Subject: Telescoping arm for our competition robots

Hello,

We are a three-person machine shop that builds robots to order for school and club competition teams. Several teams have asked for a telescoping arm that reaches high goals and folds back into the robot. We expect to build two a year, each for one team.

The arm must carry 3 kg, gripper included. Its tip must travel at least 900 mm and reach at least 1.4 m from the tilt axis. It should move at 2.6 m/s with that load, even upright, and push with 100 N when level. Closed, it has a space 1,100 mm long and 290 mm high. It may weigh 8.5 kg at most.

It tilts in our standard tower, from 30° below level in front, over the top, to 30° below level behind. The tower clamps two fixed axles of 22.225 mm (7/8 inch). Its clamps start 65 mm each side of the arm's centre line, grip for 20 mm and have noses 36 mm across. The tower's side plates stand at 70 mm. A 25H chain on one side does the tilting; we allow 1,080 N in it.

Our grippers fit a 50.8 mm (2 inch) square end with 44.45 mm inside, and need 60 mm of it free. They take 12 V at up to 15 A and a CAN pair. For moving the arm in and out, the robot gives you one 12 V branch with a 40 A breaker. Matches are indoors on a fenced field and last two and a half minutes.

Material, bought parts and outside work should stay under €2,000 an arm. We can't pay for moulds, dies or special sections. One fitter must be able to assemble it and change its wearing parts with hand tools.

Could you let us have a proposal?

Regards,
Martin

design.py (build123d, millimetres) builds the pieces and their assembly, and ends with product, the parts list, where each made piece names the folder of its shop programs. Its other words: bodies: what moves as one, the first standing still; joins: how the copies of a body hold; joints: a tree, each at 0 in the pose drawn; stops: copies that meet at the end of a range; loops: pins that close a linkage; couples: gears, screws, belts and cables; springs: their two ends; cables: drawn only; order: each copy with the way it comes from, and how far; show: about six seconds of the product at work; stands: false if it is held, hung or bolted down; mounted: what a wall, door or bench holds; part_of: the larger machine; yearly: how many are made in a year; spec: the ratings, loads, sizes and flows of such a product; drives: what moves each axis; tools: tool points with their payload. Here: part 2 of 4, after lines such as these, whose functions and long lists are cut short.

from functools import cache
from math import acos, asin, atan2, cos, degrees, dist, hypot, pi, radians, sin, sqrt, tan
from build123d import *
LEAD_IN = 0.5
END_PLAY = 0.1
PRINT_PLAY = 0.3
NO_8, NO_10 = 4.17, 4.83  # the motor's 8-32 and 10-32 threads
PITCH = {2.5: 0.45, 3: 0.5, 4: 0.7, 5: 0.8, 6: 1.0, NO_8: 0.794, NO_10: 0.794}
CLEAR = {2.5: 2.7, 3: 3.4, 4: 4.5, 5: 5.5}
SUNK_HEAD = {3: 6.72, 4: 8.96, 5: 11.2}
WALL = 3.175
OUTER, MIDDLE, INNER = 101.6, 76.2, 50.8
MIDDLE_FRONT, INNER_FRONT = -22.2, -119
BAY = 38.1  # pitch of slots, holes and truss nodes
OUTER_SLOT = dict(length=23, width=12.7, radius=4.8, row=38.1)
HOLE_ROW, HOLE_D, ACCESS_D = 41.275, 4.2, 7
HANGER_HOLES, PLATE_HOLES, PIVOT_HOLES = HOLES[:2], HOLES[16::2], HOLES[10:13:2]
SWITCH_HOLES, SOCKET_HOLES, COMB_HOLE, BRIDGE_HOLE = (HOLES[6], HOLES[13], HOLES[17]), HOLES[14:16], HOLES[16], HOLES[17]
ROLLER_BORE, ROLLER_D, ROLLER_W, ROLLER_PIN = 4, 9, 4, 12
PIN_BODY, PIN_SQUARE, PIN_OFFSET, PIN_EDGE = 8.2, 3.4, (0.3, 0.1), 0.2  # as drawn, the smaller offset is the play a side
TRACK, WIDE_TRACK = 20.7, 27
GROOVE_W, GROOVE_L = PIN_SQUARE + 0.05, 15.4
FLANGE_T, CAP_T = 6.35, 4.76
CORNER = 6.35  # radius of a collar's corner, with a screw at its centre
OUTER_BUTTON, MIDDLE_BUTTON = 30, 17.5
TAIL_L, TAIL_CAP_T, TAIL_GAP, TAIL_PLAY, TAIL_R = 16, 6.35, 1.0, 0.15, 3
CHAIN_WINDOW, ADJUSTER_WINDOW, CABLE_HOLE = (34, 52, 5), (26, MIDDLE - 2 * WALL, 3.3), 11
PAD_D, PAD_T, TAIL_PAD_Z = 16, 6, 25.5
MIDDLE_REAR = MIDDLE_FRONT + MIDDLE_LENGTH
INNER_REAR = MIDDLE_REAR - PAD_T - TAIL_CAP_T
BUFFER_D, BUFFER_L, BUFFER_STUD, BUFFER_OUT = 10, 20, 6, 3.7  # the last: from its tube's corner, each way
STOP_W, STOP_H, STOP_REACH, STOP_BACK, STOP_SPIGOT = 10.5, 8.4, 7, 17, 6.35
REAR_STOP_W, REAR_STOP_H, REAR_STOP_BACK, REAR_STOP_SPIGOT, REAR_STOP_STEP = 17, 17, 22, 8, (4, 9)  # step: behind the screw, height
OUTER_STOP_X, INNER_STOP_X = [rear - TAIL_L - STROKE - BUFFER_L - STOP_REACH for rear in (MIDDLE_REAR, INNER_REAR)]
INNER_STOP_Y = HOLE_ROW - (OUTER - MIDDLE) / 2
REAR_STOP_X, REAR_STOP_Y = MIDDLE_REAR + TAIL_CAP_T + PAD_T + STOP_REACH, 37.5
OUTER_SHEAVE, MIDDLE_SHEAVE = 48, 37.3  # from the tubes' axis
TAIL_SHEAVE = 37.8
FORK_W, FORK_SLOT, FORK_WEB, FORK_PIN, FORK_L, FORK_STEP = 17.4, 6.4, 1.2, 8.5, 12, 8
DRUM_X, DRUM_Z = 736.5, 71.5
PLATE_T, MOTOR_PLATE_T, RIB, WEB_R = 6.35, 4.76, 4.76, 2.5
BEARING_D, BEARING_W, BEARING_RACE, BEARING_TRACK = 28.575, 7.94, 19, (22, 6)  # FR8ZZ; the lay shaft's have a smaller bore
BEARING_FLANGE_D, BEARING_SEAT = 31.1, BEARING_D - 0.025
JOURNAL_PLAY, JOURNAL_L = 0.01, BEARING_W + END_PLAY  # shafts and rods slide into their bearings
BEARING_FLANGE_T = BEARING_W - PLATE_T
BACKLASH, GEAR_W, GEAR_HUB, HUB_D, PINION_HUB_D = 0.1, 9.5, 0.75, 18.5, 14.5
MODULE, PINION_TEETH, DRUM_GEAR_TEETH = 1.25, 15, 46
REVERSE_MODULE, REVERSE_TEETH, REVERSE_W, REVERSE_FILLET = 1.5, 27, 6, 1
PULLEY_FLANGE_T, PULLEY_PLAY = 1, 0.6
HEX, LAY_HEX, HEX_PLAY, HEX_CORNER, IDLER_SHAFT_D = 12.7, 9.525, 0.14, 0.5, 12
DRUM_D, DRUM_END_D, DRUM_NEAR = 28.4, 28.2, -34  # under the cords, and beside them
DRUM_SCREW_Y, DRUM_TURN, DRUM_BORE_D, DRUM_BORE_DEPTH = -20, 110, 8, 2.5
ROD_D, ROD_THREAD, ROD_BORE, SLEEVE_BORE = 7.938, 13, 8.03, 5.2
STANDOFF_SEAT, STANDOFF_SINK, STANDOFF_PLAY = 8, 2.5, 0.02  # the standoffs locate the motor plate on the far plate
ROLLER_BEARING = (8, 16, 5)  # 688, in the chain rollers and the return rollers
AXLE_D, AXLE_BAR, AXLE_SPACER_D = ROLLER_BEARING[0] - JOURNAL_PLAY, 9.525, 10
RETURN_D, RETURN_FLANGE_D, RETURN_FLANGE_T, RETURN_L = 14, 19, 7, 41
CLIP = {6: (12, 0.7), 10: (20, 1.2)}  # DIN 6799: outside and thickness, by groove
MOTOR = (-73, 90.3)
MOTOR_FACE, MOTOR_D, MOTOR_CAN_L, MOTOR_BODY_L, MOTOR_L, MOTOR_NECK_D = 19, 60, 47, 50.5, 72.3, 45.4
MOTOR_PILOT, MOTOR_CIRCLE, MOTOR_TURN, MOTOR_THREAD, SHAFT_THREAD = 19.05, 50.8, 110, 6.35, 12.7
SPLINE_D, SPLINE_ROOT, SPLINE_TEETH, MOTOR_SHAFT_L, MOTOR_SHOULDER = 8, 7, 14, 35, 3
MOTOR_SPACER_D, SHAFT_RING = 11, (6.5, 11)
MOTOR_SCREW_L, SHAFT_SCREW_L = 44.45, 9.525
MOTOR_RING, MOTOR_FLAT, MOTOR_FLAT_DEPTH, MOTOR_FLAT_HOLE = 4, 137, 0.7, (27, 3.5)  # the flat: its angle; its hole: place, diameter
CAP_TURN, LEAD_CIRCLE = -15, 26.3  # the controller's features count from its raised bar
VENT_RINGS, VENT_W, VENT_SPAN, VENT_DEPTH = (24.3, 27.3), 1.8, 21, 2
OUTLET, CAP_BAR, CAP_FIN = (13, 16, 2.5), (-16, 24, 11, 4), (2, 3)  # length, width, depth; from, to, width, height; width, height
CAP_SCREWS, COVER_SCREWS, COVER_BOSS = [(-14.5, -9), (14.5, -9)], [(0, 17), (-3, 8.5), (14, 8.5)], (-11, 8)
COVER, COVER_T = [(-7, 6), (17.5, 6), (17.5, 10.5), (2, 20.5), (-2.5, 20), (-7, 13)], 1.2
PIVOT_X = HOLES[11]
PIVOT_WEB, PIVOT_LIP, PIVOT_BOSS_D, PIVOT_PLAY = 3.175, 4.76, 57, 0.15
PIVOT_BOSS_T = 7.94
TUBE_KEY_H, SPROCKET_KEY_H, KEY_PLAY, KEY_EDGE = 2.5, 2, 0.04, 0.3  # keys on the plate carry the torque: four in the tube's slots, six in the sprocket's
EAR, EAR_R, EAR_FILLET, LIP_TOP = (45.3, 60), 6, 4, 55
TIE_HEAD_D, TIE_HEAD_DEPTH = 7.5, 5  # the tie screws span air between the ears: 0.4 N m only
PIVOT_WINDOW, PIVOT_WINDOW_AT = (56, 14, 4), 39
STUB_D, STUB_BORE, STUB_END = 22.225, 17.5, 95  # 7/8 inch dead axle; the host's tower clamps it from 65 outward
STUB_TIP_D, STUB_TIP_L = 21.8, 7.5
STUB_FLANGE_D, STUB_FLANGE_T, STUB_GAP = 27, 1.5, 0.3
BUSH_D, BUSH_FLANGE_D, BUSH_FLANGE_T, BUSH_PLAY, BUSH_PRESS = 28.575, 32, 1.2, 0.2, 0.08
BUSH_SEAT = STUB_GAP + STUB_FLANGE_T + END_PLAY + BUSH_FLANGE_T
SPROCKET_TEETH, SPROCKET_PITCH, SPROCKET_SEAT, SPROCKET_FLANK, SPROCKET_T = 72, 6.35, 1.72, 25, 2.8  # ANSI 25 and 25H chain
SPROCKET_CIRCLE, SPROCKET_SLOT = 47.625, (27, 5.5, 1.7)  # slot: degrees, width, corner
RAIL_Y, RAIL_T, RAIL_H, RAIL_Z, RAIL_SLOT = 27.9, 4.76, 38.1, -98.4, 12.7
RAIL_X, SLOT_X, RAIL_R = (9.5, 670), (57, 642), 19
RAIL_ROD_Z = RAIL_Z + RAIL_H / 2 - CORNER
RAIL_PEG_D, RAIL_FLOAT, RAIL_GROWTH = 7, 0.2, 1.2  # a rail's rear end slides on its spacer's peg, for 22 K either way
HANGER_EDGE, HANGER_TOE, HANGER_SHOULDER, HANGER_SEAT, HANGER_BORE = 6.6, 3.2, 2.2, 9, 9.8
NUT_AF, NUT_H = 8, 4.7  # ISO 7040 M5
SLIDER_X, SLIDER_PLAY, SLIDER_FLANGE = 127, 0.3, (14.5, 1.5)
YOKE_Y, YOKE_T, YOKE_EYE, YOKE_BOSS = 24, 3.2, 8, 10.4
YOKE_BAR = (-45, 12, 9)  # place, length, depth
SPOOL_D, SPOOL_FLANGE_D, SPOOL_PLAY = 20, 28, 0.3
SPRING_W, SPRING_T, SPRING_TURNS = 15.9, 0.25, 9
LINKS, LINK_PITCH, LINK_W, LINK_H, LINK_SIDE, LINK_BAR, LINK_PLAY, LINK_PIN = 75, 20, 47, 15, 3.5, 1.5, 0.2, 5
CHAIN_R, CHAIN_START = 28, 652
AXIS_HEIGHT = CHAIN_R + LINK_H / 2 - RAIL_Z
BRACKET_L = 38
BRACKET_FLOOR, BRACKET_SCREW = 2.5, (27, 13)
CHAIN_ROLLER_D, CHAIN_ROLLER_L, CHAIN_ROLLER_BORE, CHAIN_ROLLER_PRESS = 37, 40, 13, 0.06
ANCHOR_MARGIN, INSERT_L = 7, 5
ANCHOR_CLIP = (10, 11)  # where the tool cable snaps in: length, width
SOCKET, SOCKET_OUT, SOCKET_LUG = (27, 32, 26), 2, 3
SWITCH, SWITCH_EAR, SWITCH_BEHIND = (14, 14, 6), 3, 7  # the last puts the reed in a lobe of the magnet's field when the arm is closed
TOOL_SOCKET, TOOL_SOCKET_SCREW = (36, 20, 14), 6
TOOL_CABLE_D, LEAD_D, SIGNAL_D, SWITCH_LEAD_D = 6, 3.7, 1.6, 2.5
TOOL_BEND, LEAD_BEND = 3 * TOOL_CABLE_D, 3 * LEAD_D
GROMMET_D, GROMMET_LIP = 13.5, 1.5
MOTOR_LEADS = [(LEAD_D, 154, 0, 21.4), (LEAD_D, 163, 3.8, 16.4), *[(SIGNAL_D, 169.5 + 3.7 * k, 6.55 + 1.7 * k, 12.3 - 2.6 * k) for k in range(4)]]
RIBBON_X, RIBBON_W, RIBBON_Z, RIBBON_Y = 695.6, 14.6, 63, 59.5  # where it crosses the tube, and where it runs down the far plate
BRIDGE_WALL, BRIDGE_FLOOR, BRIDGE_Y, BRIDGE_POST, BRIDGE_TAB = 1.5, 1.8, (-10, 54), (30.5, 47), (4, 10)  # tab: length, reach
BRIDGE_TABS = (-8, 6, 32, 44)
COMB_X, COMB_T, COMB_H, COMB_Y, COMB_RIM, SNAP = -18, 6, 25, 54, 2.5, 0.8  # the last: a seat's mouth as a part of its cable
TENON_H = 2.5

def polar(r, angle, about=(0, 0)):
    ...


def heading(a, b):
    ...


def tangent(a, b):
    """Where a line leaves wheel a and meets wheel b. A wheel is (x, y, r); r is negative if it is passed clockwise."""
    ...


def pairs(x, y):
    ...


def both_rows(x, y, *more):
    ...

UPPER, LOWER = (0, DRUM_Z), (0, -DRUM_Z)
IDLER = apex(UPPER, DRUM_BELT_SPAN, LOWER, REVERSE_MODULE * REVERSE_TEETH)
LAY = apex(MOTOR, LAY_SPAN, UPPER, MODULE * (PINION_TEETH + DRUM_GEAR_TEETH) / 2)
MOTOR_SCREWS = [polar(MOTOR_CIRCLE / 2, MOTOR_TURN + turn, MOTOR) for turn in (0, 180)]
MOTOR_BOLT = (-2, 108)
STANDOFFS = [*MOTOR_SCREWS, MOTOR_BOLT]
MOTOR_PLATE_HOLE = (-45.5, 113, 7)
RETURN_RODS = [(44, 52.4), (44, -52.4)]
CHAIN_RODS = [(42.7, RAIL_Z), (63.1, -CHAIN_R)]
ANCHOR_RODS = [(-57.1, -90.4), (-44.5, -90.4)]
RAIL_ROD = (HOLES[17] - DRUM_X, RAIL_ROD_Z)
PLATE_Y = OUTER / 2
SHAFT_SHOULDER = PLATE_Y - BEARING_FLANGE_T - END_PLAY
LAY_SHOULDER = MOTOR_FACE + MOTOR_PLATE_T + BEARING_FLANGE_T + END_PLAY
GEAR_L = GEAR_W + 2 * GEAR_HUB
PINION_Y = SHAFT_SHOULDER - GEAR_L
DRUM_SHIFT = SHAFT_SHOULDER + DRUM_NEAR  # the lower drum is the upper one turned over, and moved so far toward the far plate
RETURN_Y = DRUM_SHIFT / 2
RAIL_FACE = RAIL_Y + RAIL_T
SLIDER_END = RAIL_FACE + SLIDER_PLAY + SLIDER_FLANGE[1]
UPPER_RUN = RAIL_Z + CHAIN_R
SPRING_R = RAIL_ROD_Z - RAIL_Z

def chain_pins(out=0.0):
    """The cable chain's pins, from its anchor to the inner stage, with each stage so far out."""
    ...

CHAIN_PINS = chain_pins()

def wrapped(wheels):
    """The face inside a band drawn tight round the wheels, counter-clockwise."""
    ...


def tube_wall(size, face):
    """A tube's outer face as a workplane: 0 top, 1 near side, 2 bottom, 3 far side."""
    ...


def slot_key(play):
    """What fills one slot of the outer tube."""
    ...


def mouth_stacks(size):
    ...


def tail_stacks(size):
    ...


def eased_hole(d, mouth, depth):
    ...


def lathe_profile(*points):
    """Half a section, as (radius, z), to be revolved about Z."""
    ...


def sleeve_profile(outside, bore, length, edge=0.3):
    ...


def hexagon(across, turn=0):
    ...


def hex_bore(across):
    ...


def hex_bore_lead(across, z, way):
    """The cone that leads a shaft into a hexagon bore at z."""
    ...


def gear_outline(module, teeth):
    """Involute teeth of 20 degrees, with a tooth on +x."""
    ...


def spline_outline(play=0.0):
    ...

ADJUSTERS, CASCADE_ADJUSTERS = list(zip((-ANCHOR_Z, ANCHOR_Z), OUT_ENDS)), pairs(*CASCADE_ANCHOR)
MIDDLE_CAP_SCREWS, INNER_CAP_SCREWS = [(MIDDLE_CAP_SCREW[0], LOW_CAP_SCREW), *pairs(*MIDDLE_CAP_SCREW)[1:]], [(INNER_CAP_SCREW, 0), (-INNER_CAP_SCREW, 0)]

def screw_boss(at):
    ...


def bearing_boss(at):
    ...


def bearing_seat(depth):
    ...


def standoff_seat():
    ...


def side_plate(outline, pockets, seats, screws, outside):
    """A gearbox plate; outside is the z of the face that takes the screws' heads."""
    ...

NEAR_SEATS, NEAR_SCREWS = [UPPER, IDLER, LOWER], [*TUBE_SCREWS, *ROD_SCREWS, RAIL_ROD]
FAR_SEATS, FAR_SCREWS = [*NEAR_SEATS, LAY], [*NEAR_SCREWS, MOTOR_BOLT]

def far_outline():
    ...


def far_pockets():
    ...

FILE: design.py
def make_far_plate():
    with BuildPart() as plate:
        add(side_plate(far_outline(), far_pockets(), FAR_SEATS, FAR_SCREWS, 0))
        with Locations(MOTOR):
            Hole(SHAFT_RING[0])
        with Locations(*MOTOR_SCREWS):
            Hole(CLEAR[5] / 2)
        with Locations(*[Pos(*at, PLATE_T) for at in STANDOFFS]):
            standoff_seat()
    return plate.part


def motor_plate_outline():
    return wrapped([(*MOTOR, MOTOR_D / 2 + 0.5), bearing_boss(LAY), screw_boss(MOTOR_BOLT), bearing_boss(LAY)])


def make_motor_plate():
    with BuildPart() as plate:
        extrude(motor_plate_outline(), amount=MOTOR_PLATE_T, dir=(0, 0, 1))
        with Locations(Pos(*LAY) * Rot(180, 0, 0)):
            bearing_seat(MOTOR_PLATE_T)
        with Locations(Pos(*MOTOR, MOTOR_PLATE_T)):
            eased_hole(MOTOR_PILOT + 0.05, MOTOR_PILOT + 2 * LEAD_IN, MOTOR_PLATE_T)
        with Locations(*STANDOFFS):
            Hole(CLEAR[5] / 2)
        with Locations(*[Pos(*at) * Rot(180, 0, 0) for at in STANDOFFS]):
            standoff_seat()
        with Locations(MOTOR_PLATE_HOLE[:2]):
            Hole(MOTOR_PLATE_HOLE[2] / 2)
    return plate.part


def hex_shaft(across, start, end):
    """Hexagon bar between two shoulders, with a journal at each end."""
    r = (across - JOURNAL_PLAY) / 2
    with BuildPart() as shaft:
        with BuildSketch(Plane.XY.offset(start)):
            add(hexagon(across))
        extrude(amount=end - start)
        for z, way in ((start, -1), (end, 1)):
            revolve(lathe_profile((0, z), (r, z), (r, z + way * (JOURNAL_L - LEAD_IN)), (r - LEAD_IN, z + way * JOURNAL_L), (0, z + way * JOURNAL_L)), Axis.Z)
    return shaft.part


def make_drum_shaft():
    return hex_shaft(HEX, -SHAFT_SHOULDER, SHAFT_SHOULDER)


IDLER_CLIP = -DRUM_NEAR - GEAR_L - END_PLAY
IDLER_COLLAR, IDLER_GROOVE = 3, CLIP[10][1] + 0.1


def make_idler_shaft():
    """Turned down between gear and far bearing, where the lower cord passes."""
    corner, waist, collar, groove = HEX / sqrt(3) + 0.5, IDLER_SHAFT_D / 2, IDLER_COLLAR - SHAFT_SHOULDER, IDLER_CLIP - IDLER_GROOVE
    with BuildPart() as shaft:
        add(hex_shaft(HEX, -SHAFT_SHOULDER, SHAFT_SHOULDER))
        revolve(lathe_profile((corner, collar), (waist, collar + corner - waist), (waist, groove), (10 / 2, groove), (10 / 2, IDLER_CLIP), (corner, IDLER_CLIP)), Axis.Z, mode=Mode.SUBTRACT)
    return shaft.part


def make_lay_shaft():
    return hex_shaft(LAY_HEX, -SHAFT_SHOULDER, -LAY_SHOULDER)


def spur_gear(module, teeth, across=HEX, hub=HUB_D, width=GEAR_W):
    with BuildPart() as gear:
        with BuildSketch(Plane.XY.offset(GEAR_HUB)):
            add(gear_outline(module, teeth))
        extrude(amount=width)
        Cylinder(hub / 2, GEAR_L, align=(Align.CENTER, Align.CENTER, Align.MIN))
        extrude(hex_bore(across), amount=GEAR_L, mode=Mode.SUBTRACT)
        revolve(hex_bore_lead(across, 0, 1), Axis.Z, mode=Mode.SUBTRACT)
        revolve(hex_bore_lead(across, GEAR_L, -1), Axis.Z, mode=Mode.SUBTRACT)
    return gear.part


def make_pinion():
    return spur_gear(MODULE, PINION_TEETH, LAY_HEX, PINION_HUB_D)


def make_drum_gear():
    return spur_gear(MODULE, DRUM_GEAR_TEETH)


def make_reversing_gear():
    with BuildPart() as gear:
        add(spur_gear(REVERSE_MODULE, REVERSE_TEETH, width=REVERSE_W))
        fillet([e for e in gear.edges().filter_by(GeomType.CIRCLE) if e.is_closed and abs(e.center().Z - GEAR_HUB - REVERSE_W) < 0.01], REVERSE_FILLET)
    return gear.part


def sleeve(outside, bore, length):
    with BuildPart() as part:
        revolve(sleeve_profile(outside, bore, length), Axis.Z)
    return part.part


def make_shaft_spacer():
    return sleeve(HUB_D, 15, SHAFT_SHOULDER + DRUM_NEAR)


def make_motor_standoff():
    return sleeve(STANDOFF_SEAT - STANDOFF_PLAY, SLEEVE_BORE, PLATE_Y - MOTOR_FACE - MOTOR_PLATE_T + 2 * STANDOFF_SINK)


def make_rail_spacer():
    """Its peg passes through the rail and bears on the rear rod, so that the screw leaves the rail free."""
    bore, peg, r, shoulder, length = SLEEVE_BORE / 2, RAIL_PEG_D / 2, AXLE_BAR / 2, RAIL_T + RAIL_FLOAT, PLATE_Y - RAIL_Y
    with BuildPart() as spacer:
        revolve(lathe_profile((bore, 0), (peg - 0.2, 0), (peg, 0.2), (peg, shoulder), (r, shoulder), (r, length - 0.3), (r - 0.3, length), (bore + 0.3, length), (bore, length - 0.3)), Axis.Z)
    return spacer.part


def make_return_spacer():
    return sleeve(AXLE_SPACER_D, ROLLER_BEARING[0] + 0.1, PLATE_Y - RETURN_Y - RETURN_L / 2 - END_PLAY)


def make_end_spacer():
    return sleeve(MOTOR_SPACER_D, SPLINE_D + 0.1, MOTOR_FACE + MOTOR_SHAFT_L + END_PLAY - PINION_Y)


def rod_outline(length, d, shoulder=None):
    """Half a rod about z = 0, as (radius, z) from the top."""
    half, r = length / 2, d / 2
    foot = r if shoulder is None else AXLE_BAR / 2
    step = [] if shoulder is None else [(r, shoulder), (foot, shoulder)]
    return [(0, half), (r - 0.3, half), (r, half - 0.3), *step, (foot, 0.3 - half), (foot - 0.3, -half), (0, -half)]


def rod(length, d=ROD_D, shoulder=None):
    """A cross rod, tapped M5 in both ends."""
    half, core = length / 2, (5 - PITCH[5]) / 2
    with BuildPart() as part:
        revolve(lathe_profile(*rod_outline(length, d, shoulder)), Axis.Z)
        for way in (1, -1):
            revolve(lathe_profile(*[(r, way * (half - depth)) for r, depth in ((0, 0), (5 / 2, 0), (5 / 2, ROD_THREAD), (core, ROD_THREAD), (core, ROD_THREAD + 2.5), (0, ROD_THREAD + 2.5 + core * tan(radians(31))))]), Axis.Z, mode=Mode.SUBTRACT)
    return part.part


ROLLER_END = CHAIN_ROLLER_L / 2 + END_PLAY
ROLLER_GROOVE = (ROLLER_END, ROLLER_END + CLIP[6][1] + 0.05)
RETURN_SHOULDER = RETURN_Y - RETURN_L / 2 - END_PLAY
SLIDER_AXLE_L = 2 * (SLIDER_END + END_PLAY)


def make_cross_rod():
    return rod(OUTER)


def make_roller_rod():
    """A chain roller turns between its shoulder and an E-clip."""
    with BuildPart() as part:
        add(rod(OUTER, AXLE_D, -ROLLER_END))
        revolve(lathe_profile((6 / 2, ROLLER_GROOVE[0]), (AXLE_D, ROLLER_GROOVE[0]), (AXLE_D, ROLLER_GROOVE[1]), (6 / 2, ROLLER_GROOVE[1])), Axis.Z, mode=Mode.SUBTRACT)
    return part.part


def make_return_rod():
    """It carries the in cord's pull, so it has no groove: a spacer holds the roller against its shoulder."""
    return rod(OUTER, AXLE_D, RETURN_SHOULDER)


def make_rail_rod():
    return rod(2 * RAIL_Y)


def make_rear_rod():
    return rod(2 * RAIL_Y, AXLE_BAR)


def make_slider_axle():
    return rod(SLIDER_AXLE_L, AXLE_D)


# ---------------------------------------------------------------- pivot; z points away from the tube, whose side is z = 0

def pivot_outline():
    x, y = EAR
    with BuildSketch() as outline:
        Rectangle(2 * (x + EAR_R), 2 * LIP_TOP)
        with Locations((x, 0), (-x, 0)):
            SlotCenterToCenter(2 * y, 2 * EAR_R, rotation=90)
        fillet([v for v in outline.vertices() if abs(abs(v.X) - x + EAR_R) < 0.01 and abs(abs(v.Y) - LIP_TOP) < 0.01], EAR_FILLET)
    return outline.sketch


def pivot_windows():
    with BuildSketch() as windows:
        with PolarLocations(PIVOT_WINDOW_AT, 2):
            RectangleRounded(PIVOT_WINDOW[1], PIVOT_WINDOW[0], PIVOT_WINDOW[2])
    return windows.sketch


SPROCKET_SCREWS = [polar(SPROCKET_CIRCLE / 2, 60 * k) for k in range(6)]
PIVOT_FACE = PIVOT_WEB + PIVOT_BOSS_T
TUBE_KEYS = pairs(BAY / 2, OUTER_SLOT["row"])


def make_pivot_plate():
    with BuildPart() as plate:
        extrude(pivot_outline(), amount=PIVOT_WEB)
        extrude(pivot_outline(), amount=-PIVOT_LIP)
        Box(2 * OUTER, OUTER + 2 * PIVOT_PLAY, PIVOT_LIP, align=(Align.CENTER, Align.CENTER, Align.MAX), mode=Mode.SUBTRACT)
        chamfer([e for e in plate.edges().group_by(Axis.Z)[0] if abs(abs(e.center().Y) - OUTER / 2 - PIVOT_PLAY) < 0.01], LEAD_IN)
        Cylinder(PIVOT_BOSS_D / 2, PIVOT_FACE, align=(Align.CENTER, Align.CENTER, Align.MIN))
        extrude(pivot_windows(), amount=PIVOT_WEB, mode=Mode.SUBTRACT)
        with BuildSketch():
            with Locations(*TUBE_KEYS):
                add(slot_key(KEY_PLAY))
        extrude(amount=-TUBE_KEY_H)
        chamfer([e for e in plate.edges() if abs(e.center().Z + TUBE_KEY_H) < 0.01], KEY_EDGE)
        extrude(Pos(0, 0, PIVOT_FACE) * sprocket_slots(KEY_PLAY), amount=SPROCKET_KEY_H, dir=(0, 0, 1))
        chamfer(plate.edges().group_by(Axis.Z)[-1], KEY_EDGE)
        with Locations(Rot(180, 0, 0)):
            CounterBoreHole(BUSH_D / 2, BUSH_FLANGE_D / 2 + 0.25, BUSH_SEAT, PIVOT_FACE)
        with Locations(*SPROCKET_SCREWS):
            Hole(4 / 2)
        with Locations(*pairs(BAY, HOLE_ROW)):
            Hole(CLEAR[5] / 2)
        with Locations((EAR[0], EAR[1], PIVOT_WEB), (-EAR[0], EAR[1], PIVOT_WEB)):
            CounterBoreHole(CLEAR[4] / 2, TIE_HEAD_D / 2, TIE_HEAD_DEPTH)
        with Locations((EAR[0], -EAR[1]), (-EAR[0], -EAR[1])):
            Hole(4 / 2)
    return plate.part


def make_pivot_bush():
    bore, r, rim = STUB_D / 2 + BUSH_PLAY / 2, (BUSH_D + BUSH_PRESS) / 2, BUSH_FLANGE_D / 2
    start, end = BUSH_SEAT - BUSH_FLANGE_T, PIVOT_FACE + SPROCKET_T
    with BuildPart() as bush:
        revolve(lathe_profile((bore, start + LEAD_IN), (bore + LEAD_IN, start), (rim, start), (rim, BUSH_SEAT), (r, BUSH_SEAT), (r, end - LEAD_IN), (r - 0.3, end), (bore, end)), Axis.Z)
    return bush.part


def make_stub_axle():
    bore, r, tip, rim, end = STUB_BORE / 2, STUB_D / 2, STUB_TIP_D / 2, STUB_FLANGE_D / 2, STUB_END - PLATE_Y
    with BuildPart() as stub:
        revolve(lathe_profile((bore, STUB_GAP), (rim, STUB_GAP), (rim, STUB_GAP + STUB_FLANGE_T), (r, STUB_GAP + STUB_FLANGE_T),
                              (r, end - STUB_TIP_L - r + tip), (tip, end - STUB_TIP_L), (tip, end - LEAD_IN), (tip - LEAD_IN, end), (bore + 0.3, end), (bore, end - 0.3)), Axis.Z)
    return stub.part


def sprocket_gap():
    """Half of the tooth gap on +x: where its flank meets the crest and the roller's seat, and its root."""
    half = pi / SPROCKET_TEETH
    pitch, tip = SPROCKET_PITCH / 2 / sin(half), SPROCKET_PITCH / 2 * (0.6 + 1 / tan(half))
    seat = polar(SPROCKET_SEAT, 90 + SPROCKET_FLANK, (pitch, 0))
    return polar((tip - seat[0]) / cos(radians(SPROCKET_FLANK)), SPROCKET_FLANK, seat), seat, (pitch - SPROCKET_SEAT, 0)


def sprocket_outline():
    crest, seat, root = sprocket_gap()
    edges = []
    for k in range(SPROCKET_TEETH):
        turned = lambda p, side=1, step=0: polar(hypot(*p), 360 * (k + step) / SPROCKET_TEETH + side * heading((0, 0), p))
        edges += [Edge.make_line(turned(crest, -1), turned(seat, -1)), Edge.make_three_point_arc(turned(seat, -1), turned(root), turned(seat)),
                  Edge.make_line(turned(seat), turned(crest)), Edge.make_line(turned(crest), turned(crest, -1, 1))]
    return Face(Wire(edges))


def sprocket_slots(play=0.0):
    """With a play, the keys that fill them."""
    span, width, corner = SPROCKET_SLOT[0] - degrees(4 * play / SPROCKET_CIRCLE), SPROCKET_SLOT[1] - 2 * play, SPROCKET_SLOT[2] - play
    radii = (SPROCKET_CIRCLE / 2 - width / 2, SPROCKET_CIRCLE / 2 + width / 2)
    with BuildSketch() as slots:
        for k in range(6):
            with BuildLine():
                arcs = [CenterArc((0, 0), r, 30 + 60 * k - span / 2, span) for r in radii]
                Line(arcs[0] @ 0, arcs[1] @ 0)
                Line(arcs[0] @ 1, arcs[1] @ 1)
            make_face()
        fillet(slots.vertices(), corner)
    return slots.sketch


def make_sprocket():
    with BuildPart() as sprocket:
        extrude(sprocket_outline(), amount=SPROCKET_T, dir=(0, 0, 1))
        extrude(sprocket_slots(), amount=SPROCKET_T, dir=(0, 0, 1), mode=Mode.SUBTRACT)
        Hole(BUSH_D / 2 + 0.1)
        with Locations(*SPROCKET_SCREWS):
            Hole(CLEAR[4] / 2)
    return sprocket.part


# ---------------------------------------------------------------- cable chain guide

RAIL_HOLES = [(x, RAIL_ROD_Z - RAIL_Z) for x in HANGER_HOLES]


def rail_outline():
    with BuildSketch() as outline:
        with Locations((sum(RAIL_X) / 2, 0)):
            Rectangle(RAIL_X[1] - RAIL_X[0], RAIL_H)
        lower, upper = outline.vertices().group_by(Axis.Y)
        fillet(lower, RAIL_R)
        fillet(outline.vertices().group_by(Axis.Y)[-1], CORNER)
    return outline.sketch


def rail_slot():
    with BuildSketch() as slot:
        SlotCenterPoint((sum(SLOT_X) / 2, 0), (SLOT_X[1], 0), RAIL_SLOT)
    return slot.sketch


def rail_peg_slot():
    with BuildSketch() as slot:
        with Locations((DRUM_X + RAIL_ROD[0], RAIL_ROD_Z - RAIL_Z)):
            SlotCenterToCenter(2 * RAIL_GROWTH, RAIL_PEG_D + RAIL_FLOAT)
    return slot.sketch


def make_rail():
    with BuildPart() as rail:
        extrude(rail_outline(), amount=RAIL_T)
        extrude(rail_slot(), amount=RAIL_T, mode=Mode.SUBTRACT)
        extrude(rail_peg_slot(), amount=RAIL_T, mode=Mode.SUBTRACT)
        with Locations(*RAIL_HOLES):
            Hole(CLEAR[5] / 2)
    return rail.part


HANGER_SCREW_Y = HOLE_ROW - HANGER_BORE / 2


def make_hanger():
    """Its top, z = 0, lies under the tube; its back, y = 0, against the rail. Its screws come from inside the tube, into captive nuts."""
    width, rod_z, thick = BAY + 2 * HANGER_EDGE, RAIL_ROD_Z + OUTER / 2, PLATE_Y - RAIL_FACE
    depth = HANGER_EDGE + 0.5 - rod_z
    with BuildPart() as hanger:
        with BuildSketch(Plane.XZ) as front:
            Rectangle(width, depth, align=(Align.CENTER, Align.MAX))
            fillet(front.vertices().group_by(Axis.Y)[0], HANGER_EDGE)
        extrude(amount=-thick)
        with BuildSketch() as plan:
            Rectangle(width, thick, align=(Align.CENTER, Align.MIN))
            fillet(plan.vertices().group_by(Axis.Y)[-1], HANGER_EDGE)
        extrude(amount=-depth, mode=Mode.INTERSECT)
        with BuildSketch(Plane.YZ):
            Polygon((HANGER_TOE, -depth), (thick, -depth), (thick, -HANGER_SHOULDER), align=None)
        extrude(amount=width, both=True, mode=Mode.SUBTRACT)
        for x in (BAY / 2, -BAY / 2):
            with Locations(Pos(x, HOLE_ROW - RAIL_FACE, rod_z) * Rot(180, 0, 0)):
                CounterBoreHole(CLEAR[5] / 2, HANGER_BORE / 2, -rod_z - HANGER_SEAT - NUT_H, -rod_z)
            with BuildSketch(Plane((x, HOLE_ROW - RAIL_FACE, -HANGER_SEAT))):
                add(hexagon(NUT_AF + PRINT_PLAY))
            extrude(amount=-NUT_H, mode=Mode.SUBTRACT)
            with Locations(Pos(x, thick, rod_z) * Rot(-90, 0, 0)):
                CounterBoreHole(CLEAR[5] / 2, HANGER_BORE / 2 + 0.2, PLATE_Y - HANGER_SCREW_Y + 0.2, thick)
    return hanger.part


def make_slider_yoke():
    """About the slider's axle, which lies along Y; the spring is screwed to the top of its bar."""
    x, length, depth = YOKE_BAR
    with BuildPart() as yoke:
        with BuildSketch(Plane.XZ.offset(YOKE_Y)):
            add(wrapped([(0, 0, YOKE_EYE), (x - length / 2 + depth / 2, -depth / 2 + 2, depth / 2 + 2)]))
        extrude(amount=YOKE_T)
        with BuildSketch(Plane.XZ.offset(YOKE_Y)):
            Circle(YOKE_BOSS / 2)
        extrude(amount=CHAIN_ROLLER_L / 2 + PRINT_PLAY - YOKE_Y)
        mirror(about=Plane.XZ)
        with Locations((x, 0, -SPRING_T)):
            Box(length, 2 * YOKE_Y, depth - 1, align=(Align.CENTER, Align.CENTER, Align.MAX))
            Hole(4 / 2)
        with Locations(Rot(90, 0, 0)):
            Hole((ROLLER_BEARING[0] + PRINT_PLAY) / 2)
    return yoke.part


def make_slider_bush():
    bore, r, rim, length = ROD_BORE / 2, (RAIL_SLOT - SLIDER_PLAY) / 2, SLIDER_FLANGE[0] / 2, SLIDER_END - YOKE_Y - YOKE_T - PRINT_PLAY
    neck = length - SLIDER_FLANGE[1]
    with BuildPart() as bush:
        revolve(lathe_profile((bore, 0.3), (bore + 0.3, 0), (r - LEAD_IN, 0), (r, LEAD_IN), (r, neck), (rim, neck), (rim, length), (bore, length)), Axis.Z)
    return bush.part


def make_chain_roller():
    r, seat, bore, half, depth = CHAIN_ROLLER_D / 2, (ROLLER_BEARING[1] - CHAIN_ROLLER_PRESS) / 2, CHAIN_ROLLER_BORE / 2, CHAIN_ROLLER_L / 2, ROLLER_BEARING[2]
    side = [(bore, half - depth), (seat, half - depth), (seat, half - LEAD_IN), (seat + LEAD_IN, half), (r - 1, half), (r, half - 1)]
    with BuildPart() as roller:
        revolve(lathe_profile(*side, *[(x, -z) for x, z in side[::-1]]), Axis.Z)
    return roller.part


def make_spring_spool():
    r, rim, bore, half, room = SPOOL_D / 2, SPOOL_FLANGE_D / 2, ROD_BORE / 2, RAIL_Y - SPOOL_PLAY, SPRING_W / 2 + 0.5
    side = [(bore, half - 0.3), (bore + 0.3, half), (rim - LEAD_IN, half), (rim, half - LEAD_IN), (rim, room), (r, room)]
    with BuildPart() as spool:
        revolve(lathe_profile(*side, *[(x, -z) for x, z in side[::-1]]), Axis.Z)
    return spool.part


ANCHOR_TOP = UPPER_RUN - LINK_H / 2
ANCHOR_X = DRUM_X + (ANCHOR_RODS[0][0] + ANCHOR_RODS[1][0]) / 2


def snap_seat(d):
    """A seat that a cable is pushed into from +y, through a narrower mouth."""
    with BuildSketch() as seat:
        Circle(d / 2)
        Rectangle(SNAP * d, TOOL_CABLE_D, align=(Align.CENTER, Align.MIN))
    return seat.sketch


def make_chain_anchor():
    """Its top, z = 0, carries the chain's fixed bracket; a clip beside it grips the tool cable."""
    rods = [(DRUM_X + x - ANCHOR_X, z - ANCHOR_TOP) for x, z in ANCHOR_RODS]
    with BuildPart() as anchor:
        with BuildSketch(Plane.XZ) as side:
            Rectangle(2 * (rods[1][0] + ANCHOR_MARGIN), ANCHOR_MARGIN - rods[1][1], align=(Align.CENTER, Align.MAX))
            fillet(side.vertices().group_by(Axis.Y)[0], ANCHOR_MARGIN)
            with Locations(*rods):
                Circle(ROD_D / 2 + 0.2, mode=Mode.SUBTRACT)
        extrude(amount=PLATE_Y - PRINT_PLAY, both=True)
        with BuildSketch(Plane.YZ):
            with Locations((2 * TOOL_BEND, 0)):
                Rectangle(ANCHOR_CLIP[1], (LINK_H + TOOL_CABLE_D) / 2, align=(Align.CENTER, Align.MIN))
            with Locations((2 * TOOL_BEND, LINK_H / 2)):
                add(snap_seat(TOOL_CABLE_D), mode=Mode.SUBTRACT)
        extrude(amount=ANCHOR_CLIP[0] / 2, both=True)
        with Locations(*[(CHAIN_START + BRACKET_SCREW[0] - ANCHOR_X, side * BRACKET_SCREW[1]) for side in (1, -1)]):
            Hole(4 / 2, INSERT_L + 1.5)
    return anchor.part


def fitting_foot(way, inward):
    """A foot on z = 0, about its screw, with a tenon in the tube's next slot: toward way along x, and toward inward along y."""
    slot = (way * BAY / 2, inward * (HOLE_ROW - OUTER_SLOT["row"]))
    with BuildPart() as foot:
        with BuildSketch():
            SlotCenterPoint((way * BAY / 4, 0), (0, 0), 11)
            with Locations(slot):
                add(slot_key(-1))
        extrude(amount=SOCKET_LUG)
        extrude(Pos(*slot) * slot_key(PRINT_PLAY), amount=-TENON_H)
        chamfer(foot.edges().group_by(Axis.Z)[0], LEAD_IN)
        Hole(CLEAR[5] / 2)
    return foot.part


def make_lead_comb():  # under the bottom wall, z = 0; it takes the pull of the leads off the host socket
    leads, tool = HOLE_ROW - COMB_Y, HOLE_ROW - 2 * TOOL_BEND
    with BuildPart() as comb:
        add(fitting_foot(-1, 1))
        with BuildSketch(Plane.YZ.offset(COMB_X)):
            with Locations((leads - COMB_RIM, 0)):
                Rectangle(tool - leads + 2 * COMB_RIM + TOOL_CABLE_D / 2, COMB_H, align=(Align.MIN, Align.MIN))
            for d, _, _, height in MOTOR_LEADS:
                with Locations((leads, height)):
                    add(snap_seat(d), rotation=90, mode=Mode.SUBTRACT)
            with Locations((tool, -UPPER_RUN - OUTER / 2)):
                add(snap_seat(TOOL_CABLE_D), mode=Mode.SUBTRACT)
        extrude(amount=COMB_T / 2, both=True)
    return comb.part


def make_lead_bridge():  # on the top wall, z = 0; it carries the motor's leads over the out cord and through the far plate
    x, floor, width = RIBBON_X - BRIDGE_HOLE, RIBBON_Z - OUTER / 2 - LEAD_D / 2, RIBBON_W + 2 * BRIDGE_WALL
    under, top, bend = floor - BRIDGE_FLOOR, floor + LEAD_D + PRINT_PLAY, LEAD_BEND - LEAD_D / 2
    start, end, post_start, post_end, brow = [y - HOLE_ROW for y in (*BRIDGE_Y, *BRIDGE_POST, RIBBON_Y - LEAD_BEND)]
    with BuildPart() as bridge:
        add(fitting_foot(1, -1))
        with BuildSketch(Plane.YZ.offset(x)):
            Polygon((start, under), (post_start, under), (post_start, 0), (post_end, 0), (post_end, under - 1), (end, under - 1), (end, top), (start, top), align=None)
        extrude(amount=width / 2, both=True)
        with BuildSketch(Plane.YZ.offset(x)):
            Polygon((start, floor), (brow, floor), (brow, floor - bend), (end + 1, floor - bend), (end + 1, top), (start, top), align=None)
            with Locations((brow, floor - bend)):
                Circle(bend, mode=Mode.SUBTRACT)
        extrude(amount=RIBBON_W / 2, both=True, mode=Mode.SUBTRACT)
        with Locations(*[(x + (-1) ** k * (width - BRIDGE_TAB[1]) / 2, y - HOLE_ROW, top) for k, y in enumerate(BRIDGE_TABS)]):
            Box(*BRIDGE_TAB[::-1], BRIDGE_WALL, align=(Align.CENTER, Align.CENTER, Align.MIN))
    return bridge.part


# ---------------------------------------------------------------- bought parts

def key_socket(across, top, depth):
    with BuildSketch(Plane.XY.offset(top)) as socket:
        add(hexagon(across, 30))
    return socket.sketch, -depth


def shank(d, length, start=0):
    return [(d / 2, start), (d / 2, 0.1 * d - length), (0.4 * d, -length), (0, -length)]


def make_cap_screw(d, length):  # ISO 4762
    head, key = {2.5: (4.5, 2), 4: (7, 3), 5: (8.5, 4)}[d]
    with BuildPart() as screw:
        revolve(lathe_profile((0, d), (0.45 * head, d), (head / 2, 0.9 * d), (head / 2, 0), *shank(d, length)), Axis.Z)
        extrude(*key_socket(key, d, 0.55 * d), mode=Mode.SUBTRACT)
    return screw.part


def make_button_screw(d, length):  # ISO 7380 and ASME B18.3
    head, high, key = 1.9 * d, 0.55 * d, {3: 2, 4: 2.5, 5: 3, NO_8: 2.38, NO_10: 3.175}[d]
    with BuildPart() as screw:
        with BuildSketch(Plane.XZ):
            with BuildLine():
                ThreePointArc((0.2 * head, high), (0.38 * head, 0.65 * high), (head / 2, 0.15 * high))
                Polyline((head / 2, 0.15 * high), (head / 2, 0), *shank(d, length), (0, high), (0.2 * head, high))
            make_face()
        revolve(axis=Axis.Z)
        extrude(*key_socket(key, high, 0.6 * high), mode=Mode.SUBTRACT)
    return screw.part


def make_sunk_screw(d, length):  # ISO 10642
    with BuildPart() as screw:
        revolve(lathe_profile((0, 0), (SUNK_HEAD[d] / 2, 0), *shank(d, length, (d - SUNK_HEAD[d]) / 2)), Axis.Z)
        extrude(*key_socket({3: 2, 4: 2.5, 5: 3}[d], 0, 0.44 * d), mode=Mode.SUBTRACT)
    return screw.part


def make_set_screw(d, length):  # ISO 4026
    with BuildPart() as screw:
        revolve(lathe_profile((0, 0), *shank(d, length)), Axis.Z)
        extrude(*key_socket(d / 2, 0, 0.4 * length), mode=Mode.SUBTRACT)
    return screw.part

def make_lock_nut():  # ISO 7040 M5
    with BuildPart() as nut:
        extrude(hexagon(NUT_AF), amount=NUT_H)
        revolve(lathe_profile((0, NUT_H), (3.75, NUT_H), (3.2, 6.2), (2.95, 6.2), (2.95, 5.9), (0, 5.9)), Axis.Z)
        Hole(5 / 2)
    return nut.part


def make_dowel(d, length):
    with BuildPart() as pin:
        Cylinder(d / 2, length, align=(Align.CENTER, Align.CENTER, Align.MIN))
        chamfer(pin.edges().filter_by(GeomType.CIRCLE), d / 10)
    return pin.part


def make_ring(outside, bore, width):
    with BuildPart() as ring:
        Cylinder(outside / 2, width, align=(Align.CENTER, Align.CENTER, Align.MIN))
        if bore:
            Hole(bore / 2)
    return ring.part


def make_e_clip(groove):  # DIN 6799
    outside, thick = CLIP[groove]
    with BuildPart() as clip:
        with BuildSketch():
            Circle(outside / 2)
            Circle(groove / 2, mode=Mode.SUBTRACT)
            Rectangle(outside, 0.85 * groove, align=(Align.MIN, Align.CENTER), mode=Mode.SUBTRACT)
        extrude(amount=thick)
    return clip.part


def make_buffer():  # its stud points to -z
    r = BUFFER_D / 2
    with BuildPart() as buffer:
        revolve(lathe_profile((0, BUFFER_L), (r - 1, BUFFER_L), (r, BUFFER_L - 1), (r, 0), *shank(4, BUFFER_STUD)), Axis.Z)
    return buffer.part


def make_grommet():
    bore, waist, rim = TOOL_CABLE_D / 2, CABLE_HOLE / 2, GROMMET_D / 2
    lip = [(waist, 0), (rim, 0), (rim - 1, -GROMMET_LIP), (bore, -GROMMET_LIP)]
    with BuildPart() as grommet:
        revolve(lathe_profile(*lip, *[(r, TAIL_CAP_T - z) for r, z in lip[::-1]]), Axis.Z)
    return grommet.part


def ball_track(play):
    race, track, edge = BEARING_RACE / 2 + play, BEARING_TRACK[0] / 2 + play, (BEARING_W - BEARING_TRACK[1] - play) / 2
    return [(race, edge), (track, edge), (track, BEARING_W - edge), (race, BEARING_W - edge)]


def make_bearing_inner(bore):
    with BuildPart() as ring:
        revolve(lathe_profile((bore / 2, 0), (BEARING_RACE / 2, 0), *ball_track(0), (BEARING_RACE / 2, BEARING_W), (bore / 2, BEARING_W)), Axis.Z)
    return ring.part


def make_flanged_bearing():  # outer ring with its shields, flange on z = 0
    race, r, rim = BEARING_RACE / 2 + 0.1, BEARING_D / 2, BEARING_FLANGE_D / 2
    with BuildPart() as ring:
        revolve(lathe_profile((race, 0.2), (r - 2, 0.2), (r - 2, 0), (rim, 0), (rim, BEARING_FLANGE_T), (r, BEARING_FLANGE_T), (r, BEARING_W - 0.3), (r - 0.3, BEARING_W), (r - 2, BEARING_W), (r - 2, BEARING_W - 0.2), (race, BEARING_W - 0.2), *ball_track(0.1)[::-1]), Axis.Z)
    return ring.part


def pulley_radius(teeth, belt):
    return teeth * belt["pitch"] / 2 / pi - belt["line"]


def belt_room(belt):
    return belt["width"] + PULLEY_PLAY


def make_pulley(teeth, belt, length, bore, hub):
    """A flanged timing pulley, with its hub toward z = 0."""
    r, start = pulley_radius(teeth, belt), length - belt_room(belt) - 2 * PULLEY_FLANGE_T
    with BuildPart() as pulley:
        with BuildSketch(Plane.XY.offset(start)):
            Circle(r)
            with PolarLocations(r, teeth):
                SlotOverall(2 * belt["tooth"] + 0.3, 0.6 * belt["pitch"], mode=Mode.SUBTRACT)
        extrude(amount=length - start)
        with Locations((0, 0, start), (0, 0, length - PULLEY_FLANGE_T)):
            Cylinder(r + belt["back"], PULLEY_FLANGE_T, align=(Align.CENTER, Align.CENTER, Align.MIN))
        Cylinder(hub / 2, start, align=(Align.CENTER, Align.CENTER, Align.MIN))
        extrude(bore, amount=length, dir=(0, 0, 1), mode=Mode.SUBTRACT)
    return pulley.part


def make_belt(belt, span, first, second):
    wheels = lambda more: [(x, 0, pulley_radius(teeth, belt) + more) for x, teeth in ((0, first), (span, second))]
    with BuildPart() as part:
        with BuildSketch():
            add(wrapped(wheels(belt["back"])))
            add(wrapped(wheels(0.02)), mode=Mode.SUBTRACT)
            for a, b in (tangent(*wheels(0.02)), tangent(*wheels(0.02)[::-1])):
                count = int(dist(a, b) / belt["pitch"]) - 4
                with Locations(*[polar(dist(a, b) / 2 + (k - (count - 1) / 2) * belt["pitch"], heading(a, b), a) for k in range(count)]):
                    with Locations(polar(belt["tooth"] / 3, heading(a, b) + 90)):
                        SlotOverall(4 * belt["tooth"] / 3 + 0.3, 0.5 * belt["pitch"], rotation=heading(a, b) + 90)
        extrude(amount=belt["width"] / 2, both=True, dir=(0, 0, 1))
    return part.part


def make_motor():
    """The can, behind its end ring; its face is z = 0 and its shaft points to -z."""
    r = MOTOR_D / 2
    seam = [(r, MOTOR_RING - 0.3), (r - 0.4, MOTOR_RING), (r, MOTOR_RING + 0.3)]
    with BuildPart() as motor:
        revolve(lathe_profile((5.05, -MOTOR_SHOULDER + 0.5), (MOTOR_PILOT / 2, -MOTOR_SHOULDER + 0.5), (MOTOR_PILOT / 2, 0), (r - 0.5, 0), (r, 0.5), *seam, (r, MOTOR_CAN_L), (0, MOTOR_CAN_L), (0, 15.1), (5.05, 15.1)), Axis.Z)
        with Locations(Rot(0, 0, MOTOR_FLAT) * Pos(r - MOTOR_FLAT_DEPTH, 0, MOTOR_FLAT_HOLE[0]) * Rot(0, 90, 0)):
            Box(2 * MOTOR_CAN_L, r, 2, align=(Align.CENTER, Align.CENTER, Align.MIN), mode=Mode.SUBTRACT)
            Hole(MOTOR_FLAT_HOLE[1] / 2, 3)
        with Locations(Rot(180, 0, 0)), PolarLocations(MOTOR_CIRCLE / 2, 2, -MOTOR_TURN):
            Hole(NO_10 / 2, MOTOR_THREAD)
    return motor.part


def screw_head():
    """A small socket head on the motor's cap."""
    Cylinder(2.2, 2.2, align=(Align.CENTER, Align.CENTER, Align.MIN))
    with Locations((0, 0, 2.2)):
        Hole(1, 1.2)


def make_motor_controller():
    """The rear cap with the drive electronics, the rotor's encoder and the leads' outlet, which looks toward -x."""
    r, neck, (bar_start, bar_end, bar_w, bar_h) = MOTOR_D / 2, MOTOR_NECK_D / 2, CAP_BAR
    with BuildPart() as cap:
        revolve(lathe_profile((0, MOTOR_CAN_L), (r - 0.4, MOTOR_CAN_L), (r, MOTOR_CAN_L + 0.4), (r, MOTOR_BODY_L - 1), (r - 1, MOTOR_BODY_L), (neck, MOTOR_BODY_L), (neck, MOTOR_L - 0.7), (neck - 0.7, MOTOR_L), (0, MOTOR_L)), Axis.Z)
        with BuildSketch(Plane.XY.offset(MOTOR_BODY_L)):
            for angle in range(15, 360, 30):
                screw = {15: 1, 105: -1}.get((angle + 30) % 120, 0)  # a vent beside a screw is shorter
                for ring in VENT_RINGS if abs(angle - 180) > 30 else []:
                    SlotArc(CenterArc((0, 0), ring, angle - VENT_SPAN / 2 + 5 * (screw > 0), VENT_SPAN - 5 * abs(screw), mode=Mode.PRIVATE), VENT_W)
        extrude(amount=-VENT_DEPTH, mode=Mode.SUBTRACT)
        with BuildSketch(Plane.XY.offset(MOTOR_BODY_L)):  # the status light's window
            SlotArc(CenterArc((0, 0), r - 1.6, 172, 30, mode=Mode.PRIVATE), 1)
            with PolarLocations(LEAD_CIRCLE - 0.5, 1, 202):
                Rectangle(r - neck - 1.6, 1)
        extrude(amount=0.5)
        with BuildSketch(Plane.YZ.offset(OUTLET[2] - neck)):
            with Locations((0, MOTOR_BODY_L)):
                RectangleRounded(OUTLET[1], OUTLET[0], 2, align=(Align.CENTER, Align.MIN))
        extrude(amount=-OUTLET[2], mode=Mode.SUBTRACT)
        with Locations(Pos(0, 0, MOTOR_BODY_L)), PolarLocations(LEAD_CIRCLE, 3, 90):
            screw_head()
        with Locations((bar_start, 0, MOTOR_L)):
            Box(bar_end - bar_start, bar_w, bar_h, align=(Align.MIN, Align.CENTER, Align.MIN))
            with GridLocations(1, (bar_w - CAP_FIN[0]) / 2, 1, 3):
                Box(bar_start + neck - 1.5, *CAP_FIN, align=(Align.MAX, Align.CENTER, Align.MIN))
        with BuildSketch(Plane.XY.offset(MOTOR_L)) as cover:
            Polygon(*COVER, align=None)
            fillet(cover.vertices(), 1.5)
        extrude(amount=COVER_T)
        with Locations(Pos(0, 0, MOTOR_L)), Locations(*CAP_SCREWS, COVER_BOSS, *[(x, y, COVER_T) for x, y in COVER_SCREWS]):
            screw_head()
    return cap.part


def make_motor_shaft():
    with BuildPart() as shaft:
        with Locations((0, 0, -MOTOR_SHOULDER)):
            Cylinder(5, 15 + MOTOR_SHOULDER, align=(Align.CENTER, Align.CENTER, Align.MIN))
        extrude(spline_outline(), amount=MOTOR_SHAFT_L, dir=(0, 0, -1))
        with Locations(Pos(0, 0, -MOTOR_SHAFT_L) * Rot(180, 0, 0)):
            Hole(NO_8 / 2, SHAFT_THREAD)
    return shaft.part


def chain_piece(start, end, inner_eye, outer_eye):
    """Side plates of the cable chain along x, from start to end; the chain bends toward -z. An inner eye carries a pin, an outer eye its socket."""
    r, bore, inside, middle = LINK_H / 2, LINK_H / 2 + LINK_PLAY, LINK_W / 2 - LINK_SIDE, (LINK_W - LINK_SIDE) / 2
    with BuildPart() as plates:
        levels = (inside, middle - LINK_PLAY / 2, middle + LINK_PLAY / 2, LINK_W / 2)
        for y0, y1, cheek_start, cheek_end in zip(levels, levels[1:], (True, False, False), (False, False, True)):
            with BuildSketch(Plane.XZ.offset(y0)):
                with Locations(((start + end) / 2, 0)):
                    Rectangle(end - start, LINK_H)
                for x, way, eye, cheek in ((start, 1, inner_eye, cheek_start), (end, -1, outer_eye, cheek_end)):
                    if eye:
                        with Locations((x, 0)):
                            if cheek:
                                Circle(r)
                            else:
                                Circle(bore, mode=Mode.SUBTRACT)
                                Polygon(*[(0, 0), (0, -bore), (way * bore, -bore)][::way], align=None, mode=Mode.SUBTRACT)
            extrude(amount=y1 - y0)
        if inner_eye:
            with Locations(Pos(start, -middle, 0) * Rot(90, 0, 0)):
                Cylinder(LINK_PIN / 2, 2)
        if outer_eye:
            with Locations(Pos(end, -middle, 0) * Rot(90, 0, 0)):
                Cylinder((LINK_PIN + LINK_PLAY) / 2, 2 + LINK_PLAY, mode=Mode.SUBTRACT)
        mirror(about=Plane.XZ)
    return plates.part


def make_chain_link():
    span = LINK_W - 2 * LINK_SIDE
    with BuildPart() as link:
        add(chain_piece(0, LINK_PITCH, True, True))
        with Locations((LINK_PITCH / 2 - 1.5, 0, (LINK_H - LINK_BAR) / 2)):
            Box(LINK_PITCH - 7, span, LINK_BAR)
        with Locations((LINK_PITCH / 2 - 1.5, 0, (LINK_BAR - LINK_H) / 2)):
            Box(LINK_PITCH / 3, span, LINK_BAR)
    return link.part


def make_chain_bracket(way):
    """An end of the cable chain: its pin is at x = 0, and its floor lies toward way."""
    floor = BRACKET_L - LINK_H / 2 - LINK_PLAY - 1
    with BuildPart() as bracket:
        add(chain_piece(*sorted((0, way * BRACKET_L)), way > 0, way < 0))
        with Locations((way * (BRACKET_L - floor / 2), 0, (BRACKET_FLOOR - LINK_H) / 2)):
            Box(floor, LINK_W - 2 * LINK_SIDE + 2, BRACKET_FLOOR)
        with Locations(*[(way * BRACKET_SCREW[0], side * BRACKET_SCREW[1]) for side in (1, -1)]):
            Hole(CLEAR[3] / 2)
    return bracket.part


SPRING_TAIL = SLIDER_X + YOKE_BAR[0] - HANGER_HOLES[1]


def make_spring_coil():
    """Half turns of strip, each a little smaller, from where the tail leaves to the spool."""
    step = (SPRING_R - SPOOL_D / 2) / (2 * SPRING_TURNS)
    with BuildPart() as coil:
        with BuildSketch():
            with BuildLine():
                for face in (0, SPRING_T):
                    for k in range(2 * SPRING_TURNS + 1):
                        CenterArc((0, step * (k % 2)), SPRING_R + face - k * step, 180 * k - 90, -180)
                Line((0, -SPRING_R), (0, -SPRING_R - SPRING_T))
                Line((0, SPOOL_D / 2), (0, SPOOL_D / 2 + SPRING_T))
            make_face()
        extrude(amount=SPRING_W, dir=(0, 0, 1))
    return coil.part


def make_spring_tail():
    """The part of the constant-force spring that is drawn off its coil."""
    with BuildPart() as tail:
        Box(SPRING_TAIL + 5, SPRING_W, SPRING_T, align=(Align.MIN, Align.CENTER, Align.MAX))
        with Locations((SPRING_TAIL, 0)):
            Hole(CLEAR[3] / 2)
    return tail.part


def make_insert():
    with BuildPart() as insert:
        Cylinder(4 / 2, INSERT_L, align=(Align.CENTER, Align.CENTER, Align.MAX))
        Hole(3 / 2)
    return insert.part


def make_host_socket():  # its mouth looks along the tube, toward the pivot
    with BuildPart() as socket:
        with BuildSketch():
            SlotCenterToCenter(BAY, 11)
        extrude(amount=SOCKET_LUG)
        with BuildSketch():
            with Locations((0, -SOCKET_OUT)):
                RectangleRounded(*SOCKET[:2], 2)
        extrude(amount=SOCKET[2])
        with BuildSketch(Plane.YZ.offset(-SOCKET[0] / 2)) as mouth:
            with Locations((-SOCKET_OUT, SOCKET[2] - 10)):
                Rectangle(SOCKET[1] - 5, 16)
                chamfer(mouth.vertices().group_by(Axis.Y)[-1], 3)
                with GridLocations(14, 1, 2, 1):
                    Circle(3, mode=Mode.SUBTRACT)
                with GridLocations(1, 7, 1, 2):
                    Circle(1.2, mode=Mode.SUBTRACT)
        extrude(amount=10, mode=Mode.SUBTRACT)
        with Locations((BAY / 2, 0), (-BAY / 2, 0)):
            Hole(CLEAR[5] / 2)
    return socket.part


def make_limit_switch():  # the reed lies over the track, beside the screw's ear
    with BuildPart() as switch:
        with BuildSketch():
            SlotCenterPoint((0, 5), (0, 0), SWITCH[0] - 2)
        extrude(amount=SWITCH_EAR)
        with BuildSketch():
            with Locations((SWITCH_BEHIND, HOLE_ROW - WIDE_TRACK - 2)):
                RectangleRounded(2 * SWITCH[0], SWITCH[1], 1)
        extrude(amount=SWITCH[2])
        Hole(CLEAR[5] / 2)
    return switch.part


def make_tool_socket():
    with BuildPart() as socket:
        with BuildSketch():
            RectangleRounded(*TOOL_SOCKET[:2], 2)
        extrude(amount=TOOL_SOCKET[2])
        with BuildSketch(Plane.YZ.offset(-TOOL_SOCKET[0] / 2)) as mouth:
            with Locations((0, TOOL_SOCKET[2] - 5)):
                Rectangle(TOOL_SOCKET[1] - 5, 6)
            chamfer(mouth.vertices().group_by(Axis.Y)[-1], 2)
        extrude(amount=8, mode=Mode.SUBTRACT)
        with Locations(Rot(180, 0, 0)), Locations((TOOL_SOCKET_SCREW, 0), (-TOOL_SOCKET_SCREW, 0)):
            Hole(3 / 2, 6)
    return socket.part


# ---------------------------------------------------------------- where the pieces stand

ARM = Pos(0, 0, AXIS_HEIGHT)
HALVES = [ARM, ARM * Rot(180, 0, 0)]  # the upper rigging and the near pivot, and their twins turned about the tubes' axis
ALONG_X = Rot(0, 90, 0)


def near(at, y, turn=0):
    """A place in the gearbox, with z toward the near side."""
    return Pos(DRUM_X + at[0], y, at[1]) * Rot(90, 0, 0) * Rot(0, 0, turn)


def far(at, y, turn=0):
    return Pos(DRUM_X + at[0], y, at[1]) * Rot(-90, 0, 0) * Rot(0, 0, -turn)


def both_sides(at, y):
    return [ARM * near(at, -y), ARM * far(at, y)]


def meshed(at, teeth, mate, mate_teeth, mate_turn):
    """The turn of a gear whose gap takes its mate's tooth."""
    line = heading(mate, at)
    return line + 180 + 180 / teeth - (mate_turn - line) * mate_teeth / teeth


def link_headings(pins):
    return [180, *map(heading, pins, pins[1:]), 180]


def link_bends(out):
    ways = link_headings(chain_pins(out))
    return [(b - a + 180) % 360 - 180 for a, b in zip(ways, ways[1:])]


OUTER_MOUTH = ARM * Plane((-FLANGE_T, 0, 0), (0, 1, 0), (-1, 0, 0)).location
MIDDLE_MOUTH = ARM * Plane((MIDDLE_FRONT - FLANGE_T, 0, 0), (0, 0, 1), (-1, 0, 0)).location
MIDDLE_TAIL, INNER_TAIL = [ARM * Plane((x, 0, 0), (0, 0, -1), (1, 0, 0)).location for x in (MIDDLE_REAR, INNER_REAR)]
MOUTHS = [(OUTER_MOUTH, OUTER, OUTER_BUTTON), (MIDDLE_MOUTH, MIDDLE, MIDDLE_BUTTON)]
TAILS = [(MIDDLE_TAIL, MIDDLE, MIDDLE_CAP_SCREWS), (INNER_TAIL, INNER, INNER_CAP_SCREWS)]
STACK_GROOVES = [*[(frame * place, 1) for frame, size, _ in MOUTHS for place in mouth_stacks(size)], *[(frame * place, -1) for frame, size, _ in TAILS for place in tail_stacks(size)]]
STACKS = [groove * Pos(0, away * PIN_OFFSET[1], -GROOVE_W / 2 - away * PIN_OFFSET[0]) * ALONG_X * Rot(0, 0, 90 + 90 * away) for groove, away in STACK_GROOVES]
GUIDE_BEARINGS = [stack * Pos(0, 0, z) for stack in STACKS for z in (-ROLLER_W, 0)]
FORKS = [frame * Rot(0, 0, turn) * Pos(0, radial, t) * Rot(0, 0, foot) for frame, radial, t, foot in ((OUTER_MOUTH, OUTER_SHEAVE, CAP_T, 0), (MIDDLE_MOUTH, MIDDLE_SHEAVE, CAP_T, 0), (MIDDLE_TAIL, TAIL_SHEAVE, TAIL_CAP_T, 180))
         for turn in (0, 180)]
SHEAVES = [fork * Pos(0, 0, FORK_PIN) * ALONG_X for fork in FORKS]
ADJUSTER_SEATS = [frame * Pos(x, y, TAIL_CAP_T) for frame, places in ((MIDDLE_TAIL, ADJUSTERS), (INNER_TAIL, CASCADE_ADJUSTERS)) for x, y in places]
STOPS = [ARM * Pos(*at) for at in both_rows(OUTER_STOP_X, HOLE_ROW, WALL - OUTER / 2) + both_rows(INNER_STOP_X, INNER_STOP_Y, WALL - MIDDLE / 2)]
REAR_STOPS = [ARM * Pos(*at) * Rot(0, 0, 180) for at in both_rows(REAR_STOP_X, REAR_STOP_Y, WALL - OUTER / 2)]
PADS = [*[stop * Pos(STOP_REACH, 0, REAR_STOP_H / 2) * ALONG_X for stop in REAR_STOPS], *[MIDDLE_TAIL * Pos(side * TAIL_PAD_Z, 0, -PAD_T) for side in (1, -1)]]
PIVOTS = [half * Pos(PIVOT_X, -PLATE_Y, 0) * Rot(90, 0, 0) for half in HALVES]
SHAFT_TURN = DRUM_TURN - 90
LAY_TURN = meshed(LAY, PINION_TEETH, UPPER, DRUM_GEAR_TEETH, SHAFT_TURN)
IDLER_TURN = meshed(IDLER, REVERSE_TEETH, LOWER, REVERSE_TEETH, -SHAFT_TURN)
DRUMS = [half * near(UPPER, -shift, SHAFT_TURN) for half, shift in zip(HALVES, (0, DRUM_SHIFT))]
RETURNS = [ARM * far(at, 0) for at in RETURN_RODS]
MOTOR_PLACE = ARM * near(MOTOR, MOTOR_FACE)
SEATS = [place for places in zip(*[both_sides(at, PLATE_Y - BEARING_FLANGE_T) for at in NEAR_SEATS]) for place in places]
LAY_SEATS = [ARM * far(LAY, PLATE_Y - BEARING_FLANGE_T), ARM * near(LAY, LAY_SHOULDER - END_PLAY)]
SLIDER, SPOOL = (SLIDER_X - DRUM_X, RAIL_Z), (HANGER_HOLES[1] - DRUM_X, RAIL_ROD_Z)
RAIL_RODS = [(HANGER_HOLES[0] - DRUM_X, RAIL_ROD_Z), SPOOL]
CHAIN_ROLLERS = [ARM * near(at, 0) for at in (*CHAIN_RODS, SLIDER)]
RETURN_ROLLERS = [place * Pos(0, 0, RETURN_Y) for place in RETURNS]
ROLLERS = [*[(place, CHAIN_ROLLER_L) for place in CHAIN_ROLLERS], *[(place, RETURN_L) for place in RETURN_ROLLERS]]
ROLLER_BEARINGS = [place * Pos(0, 0, z) for place, length in ROLLERS for z in (-length / 2, length / 2 - ROLLER_BEARING[2])]
HANGERS = [ARM * Pos(sum(HANGER_HOLES) / 2, 0, -OUTER / 2) * Rot(0, 0, turn) * Pos(0, RAIL_FACE, 0) for turn in (180, 0)]
HANGER_BOLTS = [place * Pos(side * BAY / 2, HOLE_ROW - RAIL_FACE) for place in HANGERS for side in (1, -1)]
CHAIN = [ARM * Pos(x, 0, z) * Rot(0, -way, 0) * Rot(180, 0, 0) for (x, z), way in zip([CHAIN_PINS[0], *CHAIN_PINS], link_headings(CHAIN_PINS))]
BRACKET_SCREWS = [end * Pos(way * BRACKET_SCREW[0], side * BRACKET_SCREW[1], -LINK_H / 2) for end, way in ((CHAIN[0], -1), (CHAIN[-1], 1)) for side in (1, -1)]
SOCKET_PLACE, COMB_PLACE, *SWITCHES = [ARM * tube_wall(OUTER, 2).location * Pos(x, -HOLE_ROW) for x in (sum(SOCKET_HOLES) / 2, COMB_HOLE, *SWITCH_HOLES)]
BRIDGE_PLACE = ARM * Pos(BRIDGE_HOLE, HOLE_ROW, OUTER / 2)
INNER_FLOOR = ARM * Pos(INNER_FRONT, 0, 0) * tube_wall(INNER, 2).location
SPRING_START, SPRING_SCREW = ARM * Pos(HANGER_HOLES[1], 0, RAIL_Z), ARM * Pos(SLIDER_X + YOKE_BAR[0], 0, RAIL_Z)

if __name__ == "__main__":
    collar_screw, corner_screw, fork_screw = make_button_screw(5, 10), make_sunk_screw(5, 10), make_cap_screw(2.5, 12)
    tail_screw, cap_screw, small_screw = make_sunk_screw(4, 10), make_sunk_screw(3, 12), make_button_screw(3, 8)
    wall_screw, rod_screw, motor_screw = make_button_screw(5, 6), make_sunk_screw(5, 16), make_button_screw(NO_10, MOTOR_SCREW_L)
